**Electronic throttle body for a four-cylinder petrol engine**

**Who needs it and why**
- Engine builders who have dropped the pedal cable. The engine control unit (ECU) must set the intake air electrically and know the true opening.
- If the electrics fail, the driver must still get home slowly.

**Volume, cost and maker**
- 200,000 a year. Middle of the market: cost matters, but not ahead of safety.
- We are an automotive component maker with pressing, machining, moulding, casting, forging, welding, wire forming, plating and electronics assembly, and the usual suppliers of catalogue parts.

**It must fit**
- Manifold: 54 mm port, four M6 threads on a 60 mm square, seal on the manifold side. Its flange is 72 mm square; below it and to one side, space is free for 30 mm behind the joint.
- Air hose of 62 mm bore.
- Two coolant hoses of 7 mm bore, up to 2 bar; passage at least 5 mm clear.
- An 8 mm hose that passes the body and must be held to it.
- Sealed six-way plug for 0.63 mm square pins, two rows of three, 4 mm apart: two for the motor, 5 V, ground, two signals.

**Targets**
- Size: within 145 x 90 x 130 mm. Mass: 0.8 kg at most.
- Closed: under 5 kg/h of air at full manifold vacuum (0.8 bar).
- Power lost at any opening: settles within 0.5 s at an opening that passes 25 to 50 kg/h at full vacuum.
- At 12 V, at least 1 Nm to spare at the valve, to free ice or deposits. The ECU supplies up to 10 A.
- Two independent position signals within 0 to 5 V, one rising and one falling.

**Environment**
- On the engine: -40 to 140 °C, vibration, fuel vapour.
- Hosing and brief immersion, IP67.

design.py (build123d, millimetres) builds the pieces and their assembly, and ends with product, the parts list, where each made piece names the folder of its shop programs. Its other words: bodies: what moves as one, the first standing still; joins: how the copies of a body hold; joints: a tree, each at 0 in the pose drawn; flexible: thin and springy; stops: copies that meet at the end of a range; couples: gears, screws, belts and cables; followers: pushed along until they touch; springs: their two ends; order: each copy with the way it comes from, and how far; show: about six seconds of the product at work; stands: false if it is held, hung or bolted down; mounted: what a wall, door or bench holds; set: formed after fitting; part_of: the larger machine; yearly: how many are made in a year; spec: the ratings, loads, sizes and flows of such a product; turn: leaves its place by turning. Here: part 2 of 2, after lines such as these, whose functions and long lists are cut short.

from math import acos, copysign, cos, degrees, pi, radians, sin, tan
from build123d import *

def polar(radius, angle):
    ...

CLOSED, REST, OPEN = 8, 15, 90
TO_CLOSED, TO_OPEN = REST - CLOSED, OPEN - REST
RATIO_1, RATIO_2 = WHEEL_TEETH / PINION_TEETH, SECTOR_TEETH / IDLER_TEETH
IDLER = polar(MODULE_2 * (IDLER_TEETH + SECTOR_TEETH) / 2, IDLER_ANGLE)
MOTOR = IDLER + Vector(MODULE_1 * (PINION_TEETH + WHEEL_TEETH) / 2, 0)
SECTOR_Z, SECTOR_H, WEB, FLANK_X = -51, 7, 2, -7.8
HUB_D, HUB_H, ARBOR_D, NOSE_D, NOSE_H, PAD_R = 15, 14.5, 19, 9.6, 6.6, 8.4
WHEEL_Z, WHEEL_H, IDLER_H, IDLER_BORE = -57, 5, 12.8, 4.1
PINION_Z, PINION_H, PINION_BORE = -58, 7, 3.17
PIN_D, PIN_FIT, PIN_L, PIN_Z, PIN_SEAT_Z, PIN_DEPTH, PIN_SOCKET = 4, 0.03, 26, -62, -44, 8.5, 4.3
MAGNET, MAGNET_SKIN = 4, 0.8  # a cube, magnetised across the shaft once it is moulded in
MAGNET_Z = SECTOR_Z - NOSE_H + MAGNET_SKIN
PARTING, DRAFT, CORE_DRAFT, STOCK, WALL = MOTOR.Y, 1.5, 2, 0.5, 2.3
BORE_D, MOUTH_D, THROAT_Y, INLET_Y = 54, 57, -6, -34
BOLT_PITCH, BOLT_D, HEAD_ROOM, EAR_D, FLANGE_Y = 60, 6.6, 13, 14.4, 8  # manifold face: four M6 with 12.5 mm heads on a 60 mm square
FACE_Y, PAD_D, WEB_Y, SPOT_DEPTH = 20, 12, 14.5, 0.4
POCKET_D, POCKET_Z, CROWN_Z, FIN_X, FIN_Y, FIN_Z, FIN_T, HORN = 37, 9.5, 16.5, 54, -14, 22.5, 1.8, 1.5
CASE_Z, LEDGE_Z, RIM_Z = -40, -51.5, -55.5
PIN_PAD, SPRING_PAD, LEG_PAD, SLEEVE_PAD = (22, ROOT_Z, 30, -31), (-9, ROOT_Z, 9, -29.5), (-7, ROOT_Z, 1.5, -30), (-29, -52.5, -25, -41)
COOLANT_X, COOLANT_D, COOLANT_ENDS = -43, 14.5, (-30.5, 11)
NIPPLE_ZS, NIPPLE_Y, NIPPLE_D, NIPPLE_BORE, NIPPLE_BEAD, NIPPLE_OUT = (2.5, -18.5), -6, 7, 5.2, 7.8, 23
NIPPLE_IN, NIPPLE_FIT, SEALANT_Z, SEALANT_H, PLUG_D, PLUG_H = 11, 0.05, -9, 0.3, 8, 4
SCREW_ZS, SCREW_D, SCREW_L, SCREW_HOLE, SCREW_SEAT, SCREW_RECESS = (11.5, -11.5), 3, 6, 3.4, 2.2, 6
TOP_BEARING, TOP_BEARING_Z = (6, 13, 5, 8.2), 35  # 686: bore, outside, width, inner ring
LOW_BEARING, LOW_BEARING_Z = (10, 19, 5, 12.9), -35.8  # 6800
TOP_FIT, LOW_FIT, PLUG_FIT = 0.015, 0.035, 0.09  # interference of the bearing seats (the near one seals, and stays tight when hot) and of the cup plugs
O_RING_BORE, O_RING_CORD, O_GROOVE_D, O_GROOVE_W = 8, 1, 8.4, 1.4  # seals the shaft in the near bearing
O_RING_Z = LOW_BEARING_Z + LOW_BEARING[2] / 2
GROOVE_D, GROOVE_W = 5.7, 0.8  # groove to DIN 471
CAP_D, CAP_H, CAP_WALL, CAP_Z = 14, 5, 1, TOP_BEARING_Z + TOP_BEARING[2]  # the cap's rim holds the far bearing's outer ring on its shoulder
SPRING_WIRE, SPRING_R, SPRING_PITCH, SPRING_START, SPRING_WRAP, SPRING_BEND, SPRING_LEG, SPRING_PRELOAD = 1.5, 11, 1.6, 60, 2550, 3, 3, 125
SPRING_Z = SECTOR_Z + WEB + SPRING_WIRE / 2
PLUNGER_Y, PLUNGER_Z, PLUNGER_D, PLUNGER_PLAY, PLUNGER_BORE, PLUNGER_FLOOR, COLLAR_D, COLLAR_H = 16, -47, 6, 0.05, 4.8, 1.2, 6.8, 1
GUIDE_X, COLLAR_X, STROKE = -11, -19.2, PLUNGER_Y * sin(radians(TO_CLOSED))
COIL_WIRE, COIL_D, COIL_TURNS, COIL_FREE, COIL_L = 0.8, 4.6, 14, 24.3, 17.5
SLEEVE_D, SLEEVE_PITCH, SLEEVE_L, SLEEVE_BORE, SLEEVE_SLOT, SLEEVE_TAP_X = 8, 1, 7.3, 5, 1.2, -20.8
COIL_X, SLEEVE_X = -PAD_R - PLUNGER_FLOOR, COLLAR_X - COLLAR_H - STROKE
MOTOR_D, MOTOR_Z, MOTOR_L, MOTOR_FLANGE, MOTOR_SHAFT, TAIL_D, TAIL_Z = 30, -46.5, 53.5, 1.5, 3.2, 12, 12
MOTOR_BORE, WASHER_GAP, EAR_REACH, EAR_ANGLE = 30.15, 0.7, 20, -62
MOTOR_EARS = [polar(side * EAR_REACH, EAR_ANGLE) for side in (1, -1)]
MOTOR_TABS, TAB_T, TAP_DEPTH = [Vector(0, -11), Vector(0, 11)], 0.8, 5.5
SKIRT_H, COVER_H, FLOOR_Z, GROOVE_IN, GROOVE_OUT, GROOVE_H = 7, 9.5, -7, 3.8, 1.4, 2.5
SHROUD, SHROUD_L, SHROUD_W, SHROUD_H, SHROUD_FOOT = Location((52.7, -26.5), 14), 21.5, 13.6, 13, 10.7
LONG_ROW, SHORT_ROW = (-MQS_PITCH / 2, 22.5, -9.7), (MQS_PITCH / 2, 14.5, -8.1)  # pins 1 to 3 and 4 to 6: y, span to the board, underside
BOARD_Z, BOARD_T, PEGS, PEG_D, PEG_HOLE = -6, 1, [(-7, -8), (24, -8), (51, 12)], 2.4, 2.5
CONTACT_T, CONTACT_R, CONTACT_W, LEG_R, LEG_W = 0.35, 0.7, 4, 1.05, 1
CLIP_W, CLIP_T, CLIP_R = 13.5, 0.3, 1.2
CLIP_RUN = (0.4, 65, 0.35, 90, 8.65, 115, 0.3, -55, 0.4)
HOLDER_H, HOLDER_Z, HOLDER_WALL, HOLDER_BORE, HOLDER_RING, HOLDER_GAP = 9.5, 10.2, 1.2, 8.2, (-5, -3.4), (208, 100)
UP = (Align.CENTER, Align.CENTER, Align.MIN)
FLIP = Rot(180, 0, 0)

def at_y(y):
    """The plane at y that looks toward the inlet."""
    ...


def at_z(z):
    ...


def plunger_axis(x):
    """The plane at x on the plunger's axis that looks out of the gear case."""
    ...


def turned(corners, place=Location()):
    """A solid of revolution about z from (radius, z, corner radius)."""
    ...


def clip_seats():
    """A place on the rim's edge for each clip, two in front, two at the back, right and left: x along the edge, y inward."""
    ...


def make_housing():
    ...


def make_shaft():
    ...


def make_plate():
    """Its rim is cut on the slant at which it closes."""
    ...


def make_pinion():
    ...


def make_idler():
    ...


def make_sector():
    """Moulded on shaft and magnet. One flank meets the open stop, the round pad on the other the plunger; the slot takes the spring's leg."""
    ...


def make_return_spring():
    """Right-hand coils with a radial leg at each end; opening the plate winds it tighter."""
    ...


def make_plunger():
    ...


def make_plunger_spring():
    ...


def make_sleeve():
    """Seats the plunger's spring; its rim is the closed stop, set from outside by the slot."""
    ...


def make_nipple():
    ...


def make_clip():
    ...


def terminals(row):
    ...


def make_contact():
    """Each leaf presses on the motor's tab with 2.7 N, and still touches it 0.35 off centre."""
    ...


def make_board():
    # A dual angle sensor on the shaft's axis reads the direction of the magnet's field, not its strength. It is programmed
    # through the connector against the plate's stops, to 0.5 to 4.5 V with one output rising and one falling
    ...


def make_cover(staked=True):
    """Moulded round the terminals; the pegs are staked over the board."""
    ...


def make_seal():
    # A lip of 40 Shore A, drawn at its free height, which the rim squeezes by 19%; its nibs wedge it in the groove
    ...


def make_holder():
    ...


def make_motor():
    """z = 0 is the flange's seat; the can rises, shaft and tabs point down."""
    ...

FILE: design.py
def make_motor_shaft():
    # 3.17, knurled where the pinion sits; drawn plain at the knurl's mean diameter
    return turned([(0, PINION_Z - MOTOR_Z), (MOTOR_SHAFT / 2, PINION_Z - MOTOR_Z), (MOTOR_SHAFT / 2, 10), (0, 10)])

def make_screw():
    """ISO 14583 pan head with a T10 socket."""
    with BuildPart() as screw:
        add(turned([(0, -SCREW_L), (1.15, -SCREW_L), (SCREW_D / 2, 0.35 - SCREW_L), (SCREW_D / 2, 0), (2.8, 0), (2.8, 2.3, 1), (0, 2.3)]))
        with BuildSketch(at_z(2.3)):
            Circle(1.55)
            with PolarLocations(1.7, 6):
                Circle(0.62, mode=Mode.SUBTRACT)
        extrude(amount=-1.2, mode=Mode.SUBTRACT)
    return screw.part


def ring(bore, outside, width):
    return turned([(bore / 2, 0), (outside / 2, 0), (outside / 2, width), (bore / 2, width)])


def make_bearing(bore, outside, width, land):
    """Inner and outer ring."""
    return ring(bore, land, width), ring(land + 0.1, outside, width)


def make_o_ring():
    with BuildPart() as o_ring:
        Torus((O_RING_BORE + O_RING_CORD) / 2, O_RING_CORD / 2)
    return o_ring.part


def make_circlip():
    # Drawn as an even ring without its lugs, which clear the boss's bore
    with BuildPart() as circlip:
        add(ring(GROOVE_D, 8.4, 0.7))
        Box(6, 1, 2, align=(Align.MIN, Align.CENTER, Align.CENTER), mode=Mode.SUBTRACT)
    return circlip.part


def make_cup_plug(d, height):
    # Its wall is flared and grips with the rim; drawn straight
    r = (d + PLUG_FIT) / 2
    return turned([(0, 0), (r, 0, 1), (r, height), (r - 0.7, height), (r - 0.7, 0.7, 0.3), (0, 0.7)])


def make_cap():
    """A straight-walled cup that goes in rim first."""
    r = (CAP_D + PLUG_FIT) / 2
    bore, floor = r - CAP_WALL, CAP_H - CAP_WALL
    return turned([(bore, 0), (r - 0.2, 0), (r, 0.4), (r, CAP_H, CAP_WALL + 0.3), (0, CAP_H), (0, floor), (bore, floor, 0.3)])


def make_pin():
    return turned([(0, 0), (PIN_D / 2 - 0.4, 0), (PIN_D / 2, 0.4), (PIN_D / 2, PIN_L - 0.4), (PIN_D / 2 - 0.4, PIN_L), (0, PIN_L)])


def make_magnet():
    with BuildPart() as magnet:
        Box(MAGNET, MAGNET, MAGNET, align=UP)
    return magnet.part


AXIS_Z = SHROUD_FOOT - RIM_Z

if __name__ == "__main__":
    base = Pos(0, 0, AXIS_Z)
    shaft, lid, drive = base * Rot(0, 0, -REST), base * Pos(0, 0, RIM_Z), base * Pos(MOTOR) * Pos(0, 0, MOTOR_Z)
    screw, nipple, clip, contact = make_screw(), make_nipple(), make_clip(), make_contact()
    far_inner, far_outer = make_bearing(*TOP_BEARING)
    near_inner, near_outer = make_bearing(*LOW_BEARING)

    assembly = Compound(children=[
        base * make_housing(),  # Housing-1
        *[base * at_y(NIPPLE_Y).location * Pos(COOLANT_X, z) * nipple for z in NIPPLE_ZS],  # Nipple
        base * Pos(COOLANT_X, PARTING, COOLANT_ENDS[0] + PLUG_H + 0.4) * FLIP * make_cup_plug(PLUG_D, PLUG_H),  # Coolant plug-1
        base * Pos(0, 0, CAP_Z) * make_cap(),  # End cap-1
        base * Pos(0, 0, TOP_BEARING_Z) * far_outer,  # Far bearing outer ring-1
        base * Pos(0, 0, TOP_BEARING_Z) * far_inner,  # Far bearing inner ring-1
        base * Pos(0, 0, LOW_BEARING_Z) * near_outer,  # Near bearing outer ring-1
        base * Pos(0, 0, LOW_BEARING_Z) * near_inner,  # Near bearing inner ring-1
        shaft * make_shaft(),  # Shaft-1
        shaft * Pos(0, 0, O_RING_Z) * make_o_ring(),  # Shaft seal-1
        shaft * Pos(0, 0, TOP_BEARING_Z + TOP_BEARING[2]) * make_circlip(),  # Circlip-1
        shaft * at_y(0).location * make_plate(),  # Plate-1
        *[shaft * at_y(-SCREW_SEAT).location * Pos(0, z) * screw for z in SCREW_ZS],  # Plate screw
        base * Pos(0, 0, SECTOR_Z) * make_sector(),  # Sector gear-1
        base * Pos(0, 0, MAGNET_Z) * make_magnet(),  # Magnet-1
        base * Pos(0, 0, SPRING_Z) * Rot(0, 0, SPRING_START) * make_return_spring(),  # Return spring-1
        base * plunger_axis(-PAD_R).location * make_plunger(),  # Plunger-1
        base * plunger_axis(COIL_X).location * make_plunger_spring(),  # Plunger spring-1
        base * plunger_axis(SLEEVE_X).location * make_sleeve(),  # Stop sleeve-1
        base * Pos(IDLER.X, IDLER.Y, PIN_Z) * make_pin(),  # Gear pin-1
        base * Pos(IDLER.X, IDLER.Y, WHEEL_Z) * make_idler(),  # Intermediate gear-1
        drive * make_motor(),  # Motor-1
        drive * make_motor_shaft(),  # Motor shaft-1
        base * Pos(MOTOR.X, MOTOR.Y, PINION_Z) * make_pinion(),  # Pinion-1
        base * Pos(MOTOR.X, MOTOR.Y, TAIL_Z - WASHER_GAP) * ring(6.4, 12, 0.5),  # Wave washer-1
        *[drive * Pos(spot.X, spot.Y, -MOTOR_FLANGE) * FLIP * screw for spot in MOTOR_EARS],  # Motor screw
        lid * make_cover(),  # Cover-1
        *[lid * terminal for terminal in terminals(SHORT_ROW)],  # Terminal
        *[lid * terminal for terminal in terminals(LONG_ROW)],  # Long terminal
        lid * Pos(0, 0, BOARD_Z) * make_board(),  # Sensor board-1
        *[lid * Pos(MOTOR + tab) * Pos(0, 0, BOARD_Z + BOARD_T + LEG_R) * Rot(0, 0, 90) * contact for tab in MOTOR_TABS],  # Motor contact
        lid * Pos(0, 0, -GROOVE_H) * make_seal(),  # Cover seal-1
        *[base * seat * Pos(0, -CLIP_T - 0.05, RIM_Z - SKIRT_H + CLIP_R + CLIP_RUN[4] / 2) * Rot(-90, 0, 180) * clip for seat in clip_seats()],  # Clip
        base * Pos(FIN_X, FIN_Y, HOLDER_Z) * make_holder(),  # Hose holder-1
    ])


def spot(x, y, z):
    return [x, y, z + AXIS_Z]


def copies(name, count):
    return [f"{name}-{k + 1}" for k in range(count)]


def spring_tip(angle, way, z):
    tip = polar(SPRING_R + SPRING_BEND + SPRING_LEG, angle) + polar(SPRING_BEND, angle + way * 90)
    return spot(tip.X, tip.Y, z)


RATIO = RATIO_1 * RATIO_2
X, Y, Z, NX, NY, NZ = [1, 0, 0], [0, 1, 0], [0, 0, 1], [-1, 0, 0], [0, -1, 0], [0, 0, -1]
M3 = [{"male": True, "d": SCREW_D, "pitch": 0.5, "from": [0, 0, 0], "to": [0, 0, -SCREW_L]}]
MOTOR_NAME = "brushed DC motor 12 V 25 W, 30 mm can, with flange, knurled shaft and two tabs"
SCREW_NAME = "ISO 14583 six-lobe pan head screw M3x6, pre-coated with thread locker"
FAR_BEARING, NEAR_BEARING = ({"bought": f"ball bearing {size} play, FKM seals and grease for -40 to 150 C", "finish": "steel", "material": "bearing steel 100Cr6"}
                             for size in ("686-2RS 6 x 13 x 5, C4", "6800-2RS 10 x 19 x 5, C5"))
TERMINALS = copies("Terminal", 3) + copies("Long terminal", 3)

product = {
    "name": "Electronic throttle body",
    "yearly": 200000,

    "pieces": {
        "Housing": {"folder": "housing", "material": "aluminium A380", "finish": "#a5a399 aluminium",
                    "threads": [{"male": False, "d": SLEEVE_D, "pitch": SLEEVE_PITCH, "from": [SLEEVE_PAD[0], PLUNGER_Y, PLUNGER_Z], "to": [SLEEVE_TAP_X, PLUNGER_Y, PLUNGER_Z]}]},
        "Nipple": {"folder": "nipple", "material": "brass C360", "finish": "brass"},
        "Shaft": {"folder": "shaft", "material": "stainless steel 303", "finish": "stainless steel"},
        "Plate": {"folder": "plate", "material": "aluminium 5052-H32", "finish": "aluminium"},
        "Sector gear": {"folder": "sector_gear", "material": "PPS-GF40", "finish": "black plastic"},
        "Intermediate gear": {"folder": "intermediate_gear", "material": "PA46-GF30 heat-stabilised", "finish": "#e4dca8 plastic"},
        "Pinion": {"folder": "pinion", "material": "sintered steel", "finish": "steel"},
        "Return spring": {"folder": "return_spring", "material": "stainless spring steel 301", "finish": "stainless steel", "flexible": True},
        "Plunger": {"folder": "plunger", "material": "case-hardening steel 16MnCr5", "finish": "steel"},
        "Plunger spring": {"folder": "plunger_spring", "material": "stainless steel 304", "finish": "stainless steel"},
        "Stop sleeve": {"folder": "stop_sleeve", "material": "free-cutting steel 11SMnPb30", "finish": "zinc steel",
                        "threads": [{"male": True, "d": SLEEVE_D, "pitch": SLEEVE_PITCH, "from": [0, 0, 0], "to": [0, 0, SLEEVE_L]}]},
        "Cover": {"folder": "cover", "material": "PBT-GF30", "finish": "black plastic", "set": True},
        "Terminal": {"folder": "terminal", "material": "brass C260", "finish": "tin"},
        "Long terminal": {"folder": "long_terminal", "material": "brass C260", "finish": "tin"},
        "Sensor board": {"folder": "sensor_board", "material": "FR4", "finish": "green plastic"},
        "Motor contact": {"folder": "motor_contact", "material": "phosphor bronze", "finish": "tin", "flexible": True},
        "Cover seal": {"folder": "cover_seal", "material": "silicone", "finish": "black rubber"},
        "Clip": {"folder": "clip", "material": "stainless spring steel 301", "finish": "stainless steel", "flexible": True},
        "Hose holder": {"folder": "hose_holder", "material": "PA46 heat-stabilised", "finish": "black plastic", "flexible": True},
        "Motor": {"bought": MOTOR_NAME, "finish": "zinc steel", "material": "steel", "grams": 190},
        "Motor shaft": {"bought": MOTOR_NAME, "finish": "steel", "material": "steel"},
        "Far bearing outer ring": FAR_BEARING, "Far bearing inner ring": FAR_BEARING,
        "Near bearing outer ring": NEAR_BEARING, "Near bearing inner ring": NEAR_BEARING,
        "Shaft seal": {"bought": f"ORING {O_RING_BORE}x{O_RING_CORD}", "material": "rubber FKM for -40 C"},
        "Plate screw": {"bought": SCREW_NAME, "finish": "zinc steel", "material": "steel", "threads": M3},
        "Motor screw": {"bought": SCREW_NAME, "finish": "zinc steel", "material": "steel", "threads": M3},
        "Circlip": {"bought": "DIN 471 circlip 6 x 0.7", "finish": "blackened steel", "material": "spring steel", "flexible": True},
        "End cap": {"bought": "straight-walled cup plug 14 x 5, wall 1", "finish": "zinc steel", "material": "steel"},
        "Coolant plug": {"bought": "cup plug 8 x 4, stainless", "finish": "stainless steel", "material": "stainless steel 304"},
        "Gear pin": {"bought": "ISO 8734 hardened and ground dowel pin 4 m6 x 26", "finish": "steel", "material": "bearing steel 100Cr6"},
        "Wave washer": {"bought": "DIN137 M6"},
        "Magnet": {"bought": "neodymium cube magnet 4 mm, N35UH for 180 C, supplied unmagnetised", "finish": "nickel", "material": "steel"},
    },
    "bodies": {
        "housing": ["Housing-1"],
        "valve": ["Shaft-1", "Shaft seal-1", "Plate-1", *copies("Plate screw", 2), "Sector gear-1", "Magnet-1", "Circlip-1", "Far bearing inner ring-1", "Near bearing inner ring-1"],
        "idler": ["Intermediate gear-1"],
        "rotor": ["Motor shaft-1", "Pinion-1"],
        "plunger": ["Plunger-1"],
    },
    "joins": [
        # Nipples and cup plugs are pressed in with anaerobic sealant
        *[[copy, "Housing-1", "press"] for copy in (*copies("Nipple", 2), "Coolant plug-1", "End cap-1", "Gear pin-1", "Far bearing outer ring-1", "Near bearing outer ring-1")],
        ["Far bearing inner ring-1", "Shaft-1", "press"], ["Circlip-1", "Shaft-1", "snap"],
        ["Sector gear-1", "Shaft-1", "overmould"], ["Sector gear-1", "Magnet-1", "overmould"], ["Pinion-1", "Motor shaft-1", "press"],
        ["Stop sleeve-1", "Housing-1", "glue"],  # anaerobic sealant locks the setting and seals the thread
        *[["Cover-1", copy, "overmould"] for copy in TERMINALS],
        *[[copy, "Sensor board-1", "solder"] for copy in TERMINALS + copies("Motor contact", 2)],
        ["Cover-1", "Sensor board-1", "stake"],
        *[[copy, held, "snap"] for copy in copies("Clip", 6) for held in ("Cover-1", "Housing-1")],
        ["Hose holder-1", "Housing-1", "snap"],
    ],
    "joints": [
        {"name": "motor", "type": "hinge", "on": "housing", "moves": "rotor", "at": spot(MOTOR.X, MOTOR.Y, MOTOR_Z), "axis": NZ, "range": [-TO_CLOSED * RATIO, TO_OPEN * RATIO]},
        {"name": "idler", "type": "hinge", "on": "housing", "moves": "idler", "at": spot(IDLER.X, IDLER.Y, WHEEL_Z), "axis": NZ},
        {"name": "throttle", "type": "hinge", "on": "housing", "moves": "valve", "at": spot(0, 0, 0), "axis": NZ, "range": [-TO_CLOSED, TO_OPEN]},
        {"name": "limp home", "type": "slide", "on": "housing", "moves": "plunger", "at": spot(COLLAR_X, PLUNGER_Y, PLUNGER_Z), "axis": NX, "range": [0, STROKE]},
    ],
    "couples": [
        {"follows": "idler", "drive": "motor", "ratio": -1 / RATIO_1, "between": ["Intermediate gear-1", "Pinion-1"]},
        {"follows": "throttle", "drive": "idler", "ratio": -1 / RATIO_2, "between": ["Sector gear-1", "Intermediate gear-1"]},
    ],
    "followers": [{"joint": "limp home", "between": ["Plunger-1", "Sector gear-1"], "toward": -1}],
    "stops": [
        {"joint": "throttle", "at": TO_OPEN, "between": ["Sector gear-1", "Housing-1"]},
        {"joint": "limp home", "at": 0, "between": ["Plunger-1", "Housing-1"]},
        {"joint": "limp home", "at": STROKE, "between": ["Plunger-1", "Stop sleeve-1"]},
    ],
    "springs": [
        {"copy": "Return spring-1", "from": ["housing", spring_tip(SPRING_START + SPRING_WRAP, 1, SPRING_Z + SPRING_PITCH * SPRING_WRAP / 360)],
         "to": ["valve", spring_tip(SPRING_START, -1, SPRING_Z)]},
        {"copy": "Plunger spring-1", "from": ["housing", spot(COIL_X - COIL_L, PLUNGER_Y, PLUNGER_Z)], "to": ["plunger", spot(COIL_X, PLUNGER_Y, PLUNGER_Z)]},
    ],
    "order": [
        {"put": ["Housing-1"]},
        {"put": copies("Nipple", 2), "from": NY, "travel": 40},
        {"put": ["Coolant plug-1", "Gear pin-1"], "from": NZ, "travel": 35},
        {"put": ["Far bearing outer ring-1", "Far bearing inner ring-1"], "from": Z, "travel": 20},
        {"put": ["Near bearing outer ring-1", "Near bearing inner ring-1"], "from": NZ, "travel": 35},
        # The sector is moulded on shaft and magnet, and a fixture holds the spring wound until the plunger is in
        {"group": "spindle", "steps": [{"put": ["Shaft-1", "Magnet-1"]}, {"put": ["Sector gear-1"], "from": NZ, "travel": 20},
                                       {"put": ["Shaft seal-1"], "from": Z, "travel": 85}, {"put": ["Return spring-1"], "from": Z, "travel": 100}]},
        # It slides through the near bearing, and is pressed into the far one while a tube backs that inner ring through the open boss
        {"put": ["@spindle"], "from": NZ, "travel": 110},
        {"put": ["Circlip-1"], "from": Z, "travel": 15},
        {"put": ["End cap-1"], "from": Z, "travel": 10},
        # The shaft is held wide open while the plate slides in, and swings back with it; the screws are tightened with the plate shut
        {"put": ["Plate-1"], "turn": {"at": spot(0, 0, 0), "axis": NZ, "angle": TO_OPEN}, "from": NY, "travel": 70},
        {"put": copies("Plate screw", 2), "from": list(polar(1, -90 - REST)), "travel": 45},
        # Plunger, guide and pad get PFPE grease; the sleeve sets the closed airflow against the fitted plate before its sealant cures
        {"put": ["Plunger-1"], "from": NX, "travel": 45},
        {"put": ["Plunger spring-1"], "from": NX, "travel": 45},
        {"put": ["Stop sleeve-1"], "from": NX, "travel": 40},
        {"put": ["Wave washer-1"], "from": NZ, "travel": 80},
        {"group": "drive", "steps": [{"put": ["Motor-1", "Motor shaft-1"]}, {"put": ["Pinion-1"], "from": NZ, "travel": 15}]},
        {"put": ["@drive"], "from": NZ, "travel": 80},
        {"put": copies("Motor screw", 2), "from": NZ, "travel": 25},
        {"put": ["Intermediate gear-1"], "from": NZ, "travel": 25},
        # The cover is moulded round the terminals
        {"group": "lid", "steps": [{"put": TERMINALS}, {"put": ["Cover-1"], "from": NZ, "travel": 30},
                                   {"group": "circuit", "steps": [{"put": ["Sensor board-1"]}, {"put": copies("Motor contact", 2), "from": Z, "travel": 10}]},
                                   {"put": ["@circuit"], "from": Z, "travel": 25}, {"put": ["Cover seal-1"], "from": Z, "travel": 20}]},
        {"put": ["@lid"], "from": NZ, "travel": 30},
        # Each clip is hooked under the cover first, and then swung over the bead of the ledge
        *[{"put": [copy], "from": list(-Plane(seat).y_dir), "travel": 15} for copy, seat in zip(copies("Clip", 6), clip_seats())],
        {"put": ["Hose holder-1"], "from": NY, "travel": 30},
    ],
    "show": [
        {"move": {"motor": -TO_CLOSED * RATIO}, "seconds": 0.8},
        {"move": {"motor": 25 * RATIO}, "seconds": 1.2},
        {"move": {"motor": TO_OPEN * RATIO}, "seconds": 2},
        {"move": {"motor": 0}, "seconds": 2},
    ],
    "spec": {
        "volts": 12, "watts": 25, "ip": 67,
        "mates": [["Housing-1", f"holes {BOLT_PITCH}"]],
        "work": [{"drive": "motor", "by": "motor", "out": "throttle", "travel": OPEN - CLOSED, "newtons": 600, "rated": 120}],
        "loads": [{"in": "Nipple-1", "bar": 2}, {"on": "Plate-1", "newtons": 180, "way": Y, "at": spot(0, 0, 0)},
                  {"joint": "throttle", "newton_metres": 2}],
        "flows": [{"of": "air", "bar": 0.8, "in": spot(BORE_D / 4, INLET_Y + 4, 0), "out": spot(BORE_D / 4, FACE_Y - 4, 0),
                   "open": {"motor": TO_OPEN * RATIO}, "shut": {"motor": -TO_CLOSED * RATIO}},
                  {"of": "coolant", "bar": 2, "in": spot(COOLANT_X, NIPPLE_Y - NIPPLE_OUT + 2, NIPPLE_ZS[0]), "out": spot(COOLANT_X, NIPPLE_Y - NIPPLE_OUT + 2, NIPPLE_ZS[1]), "bore": 5}],
    },
    "stands": False, "mounted": ["Housing-1"], "part_of": "petrol engine",
}
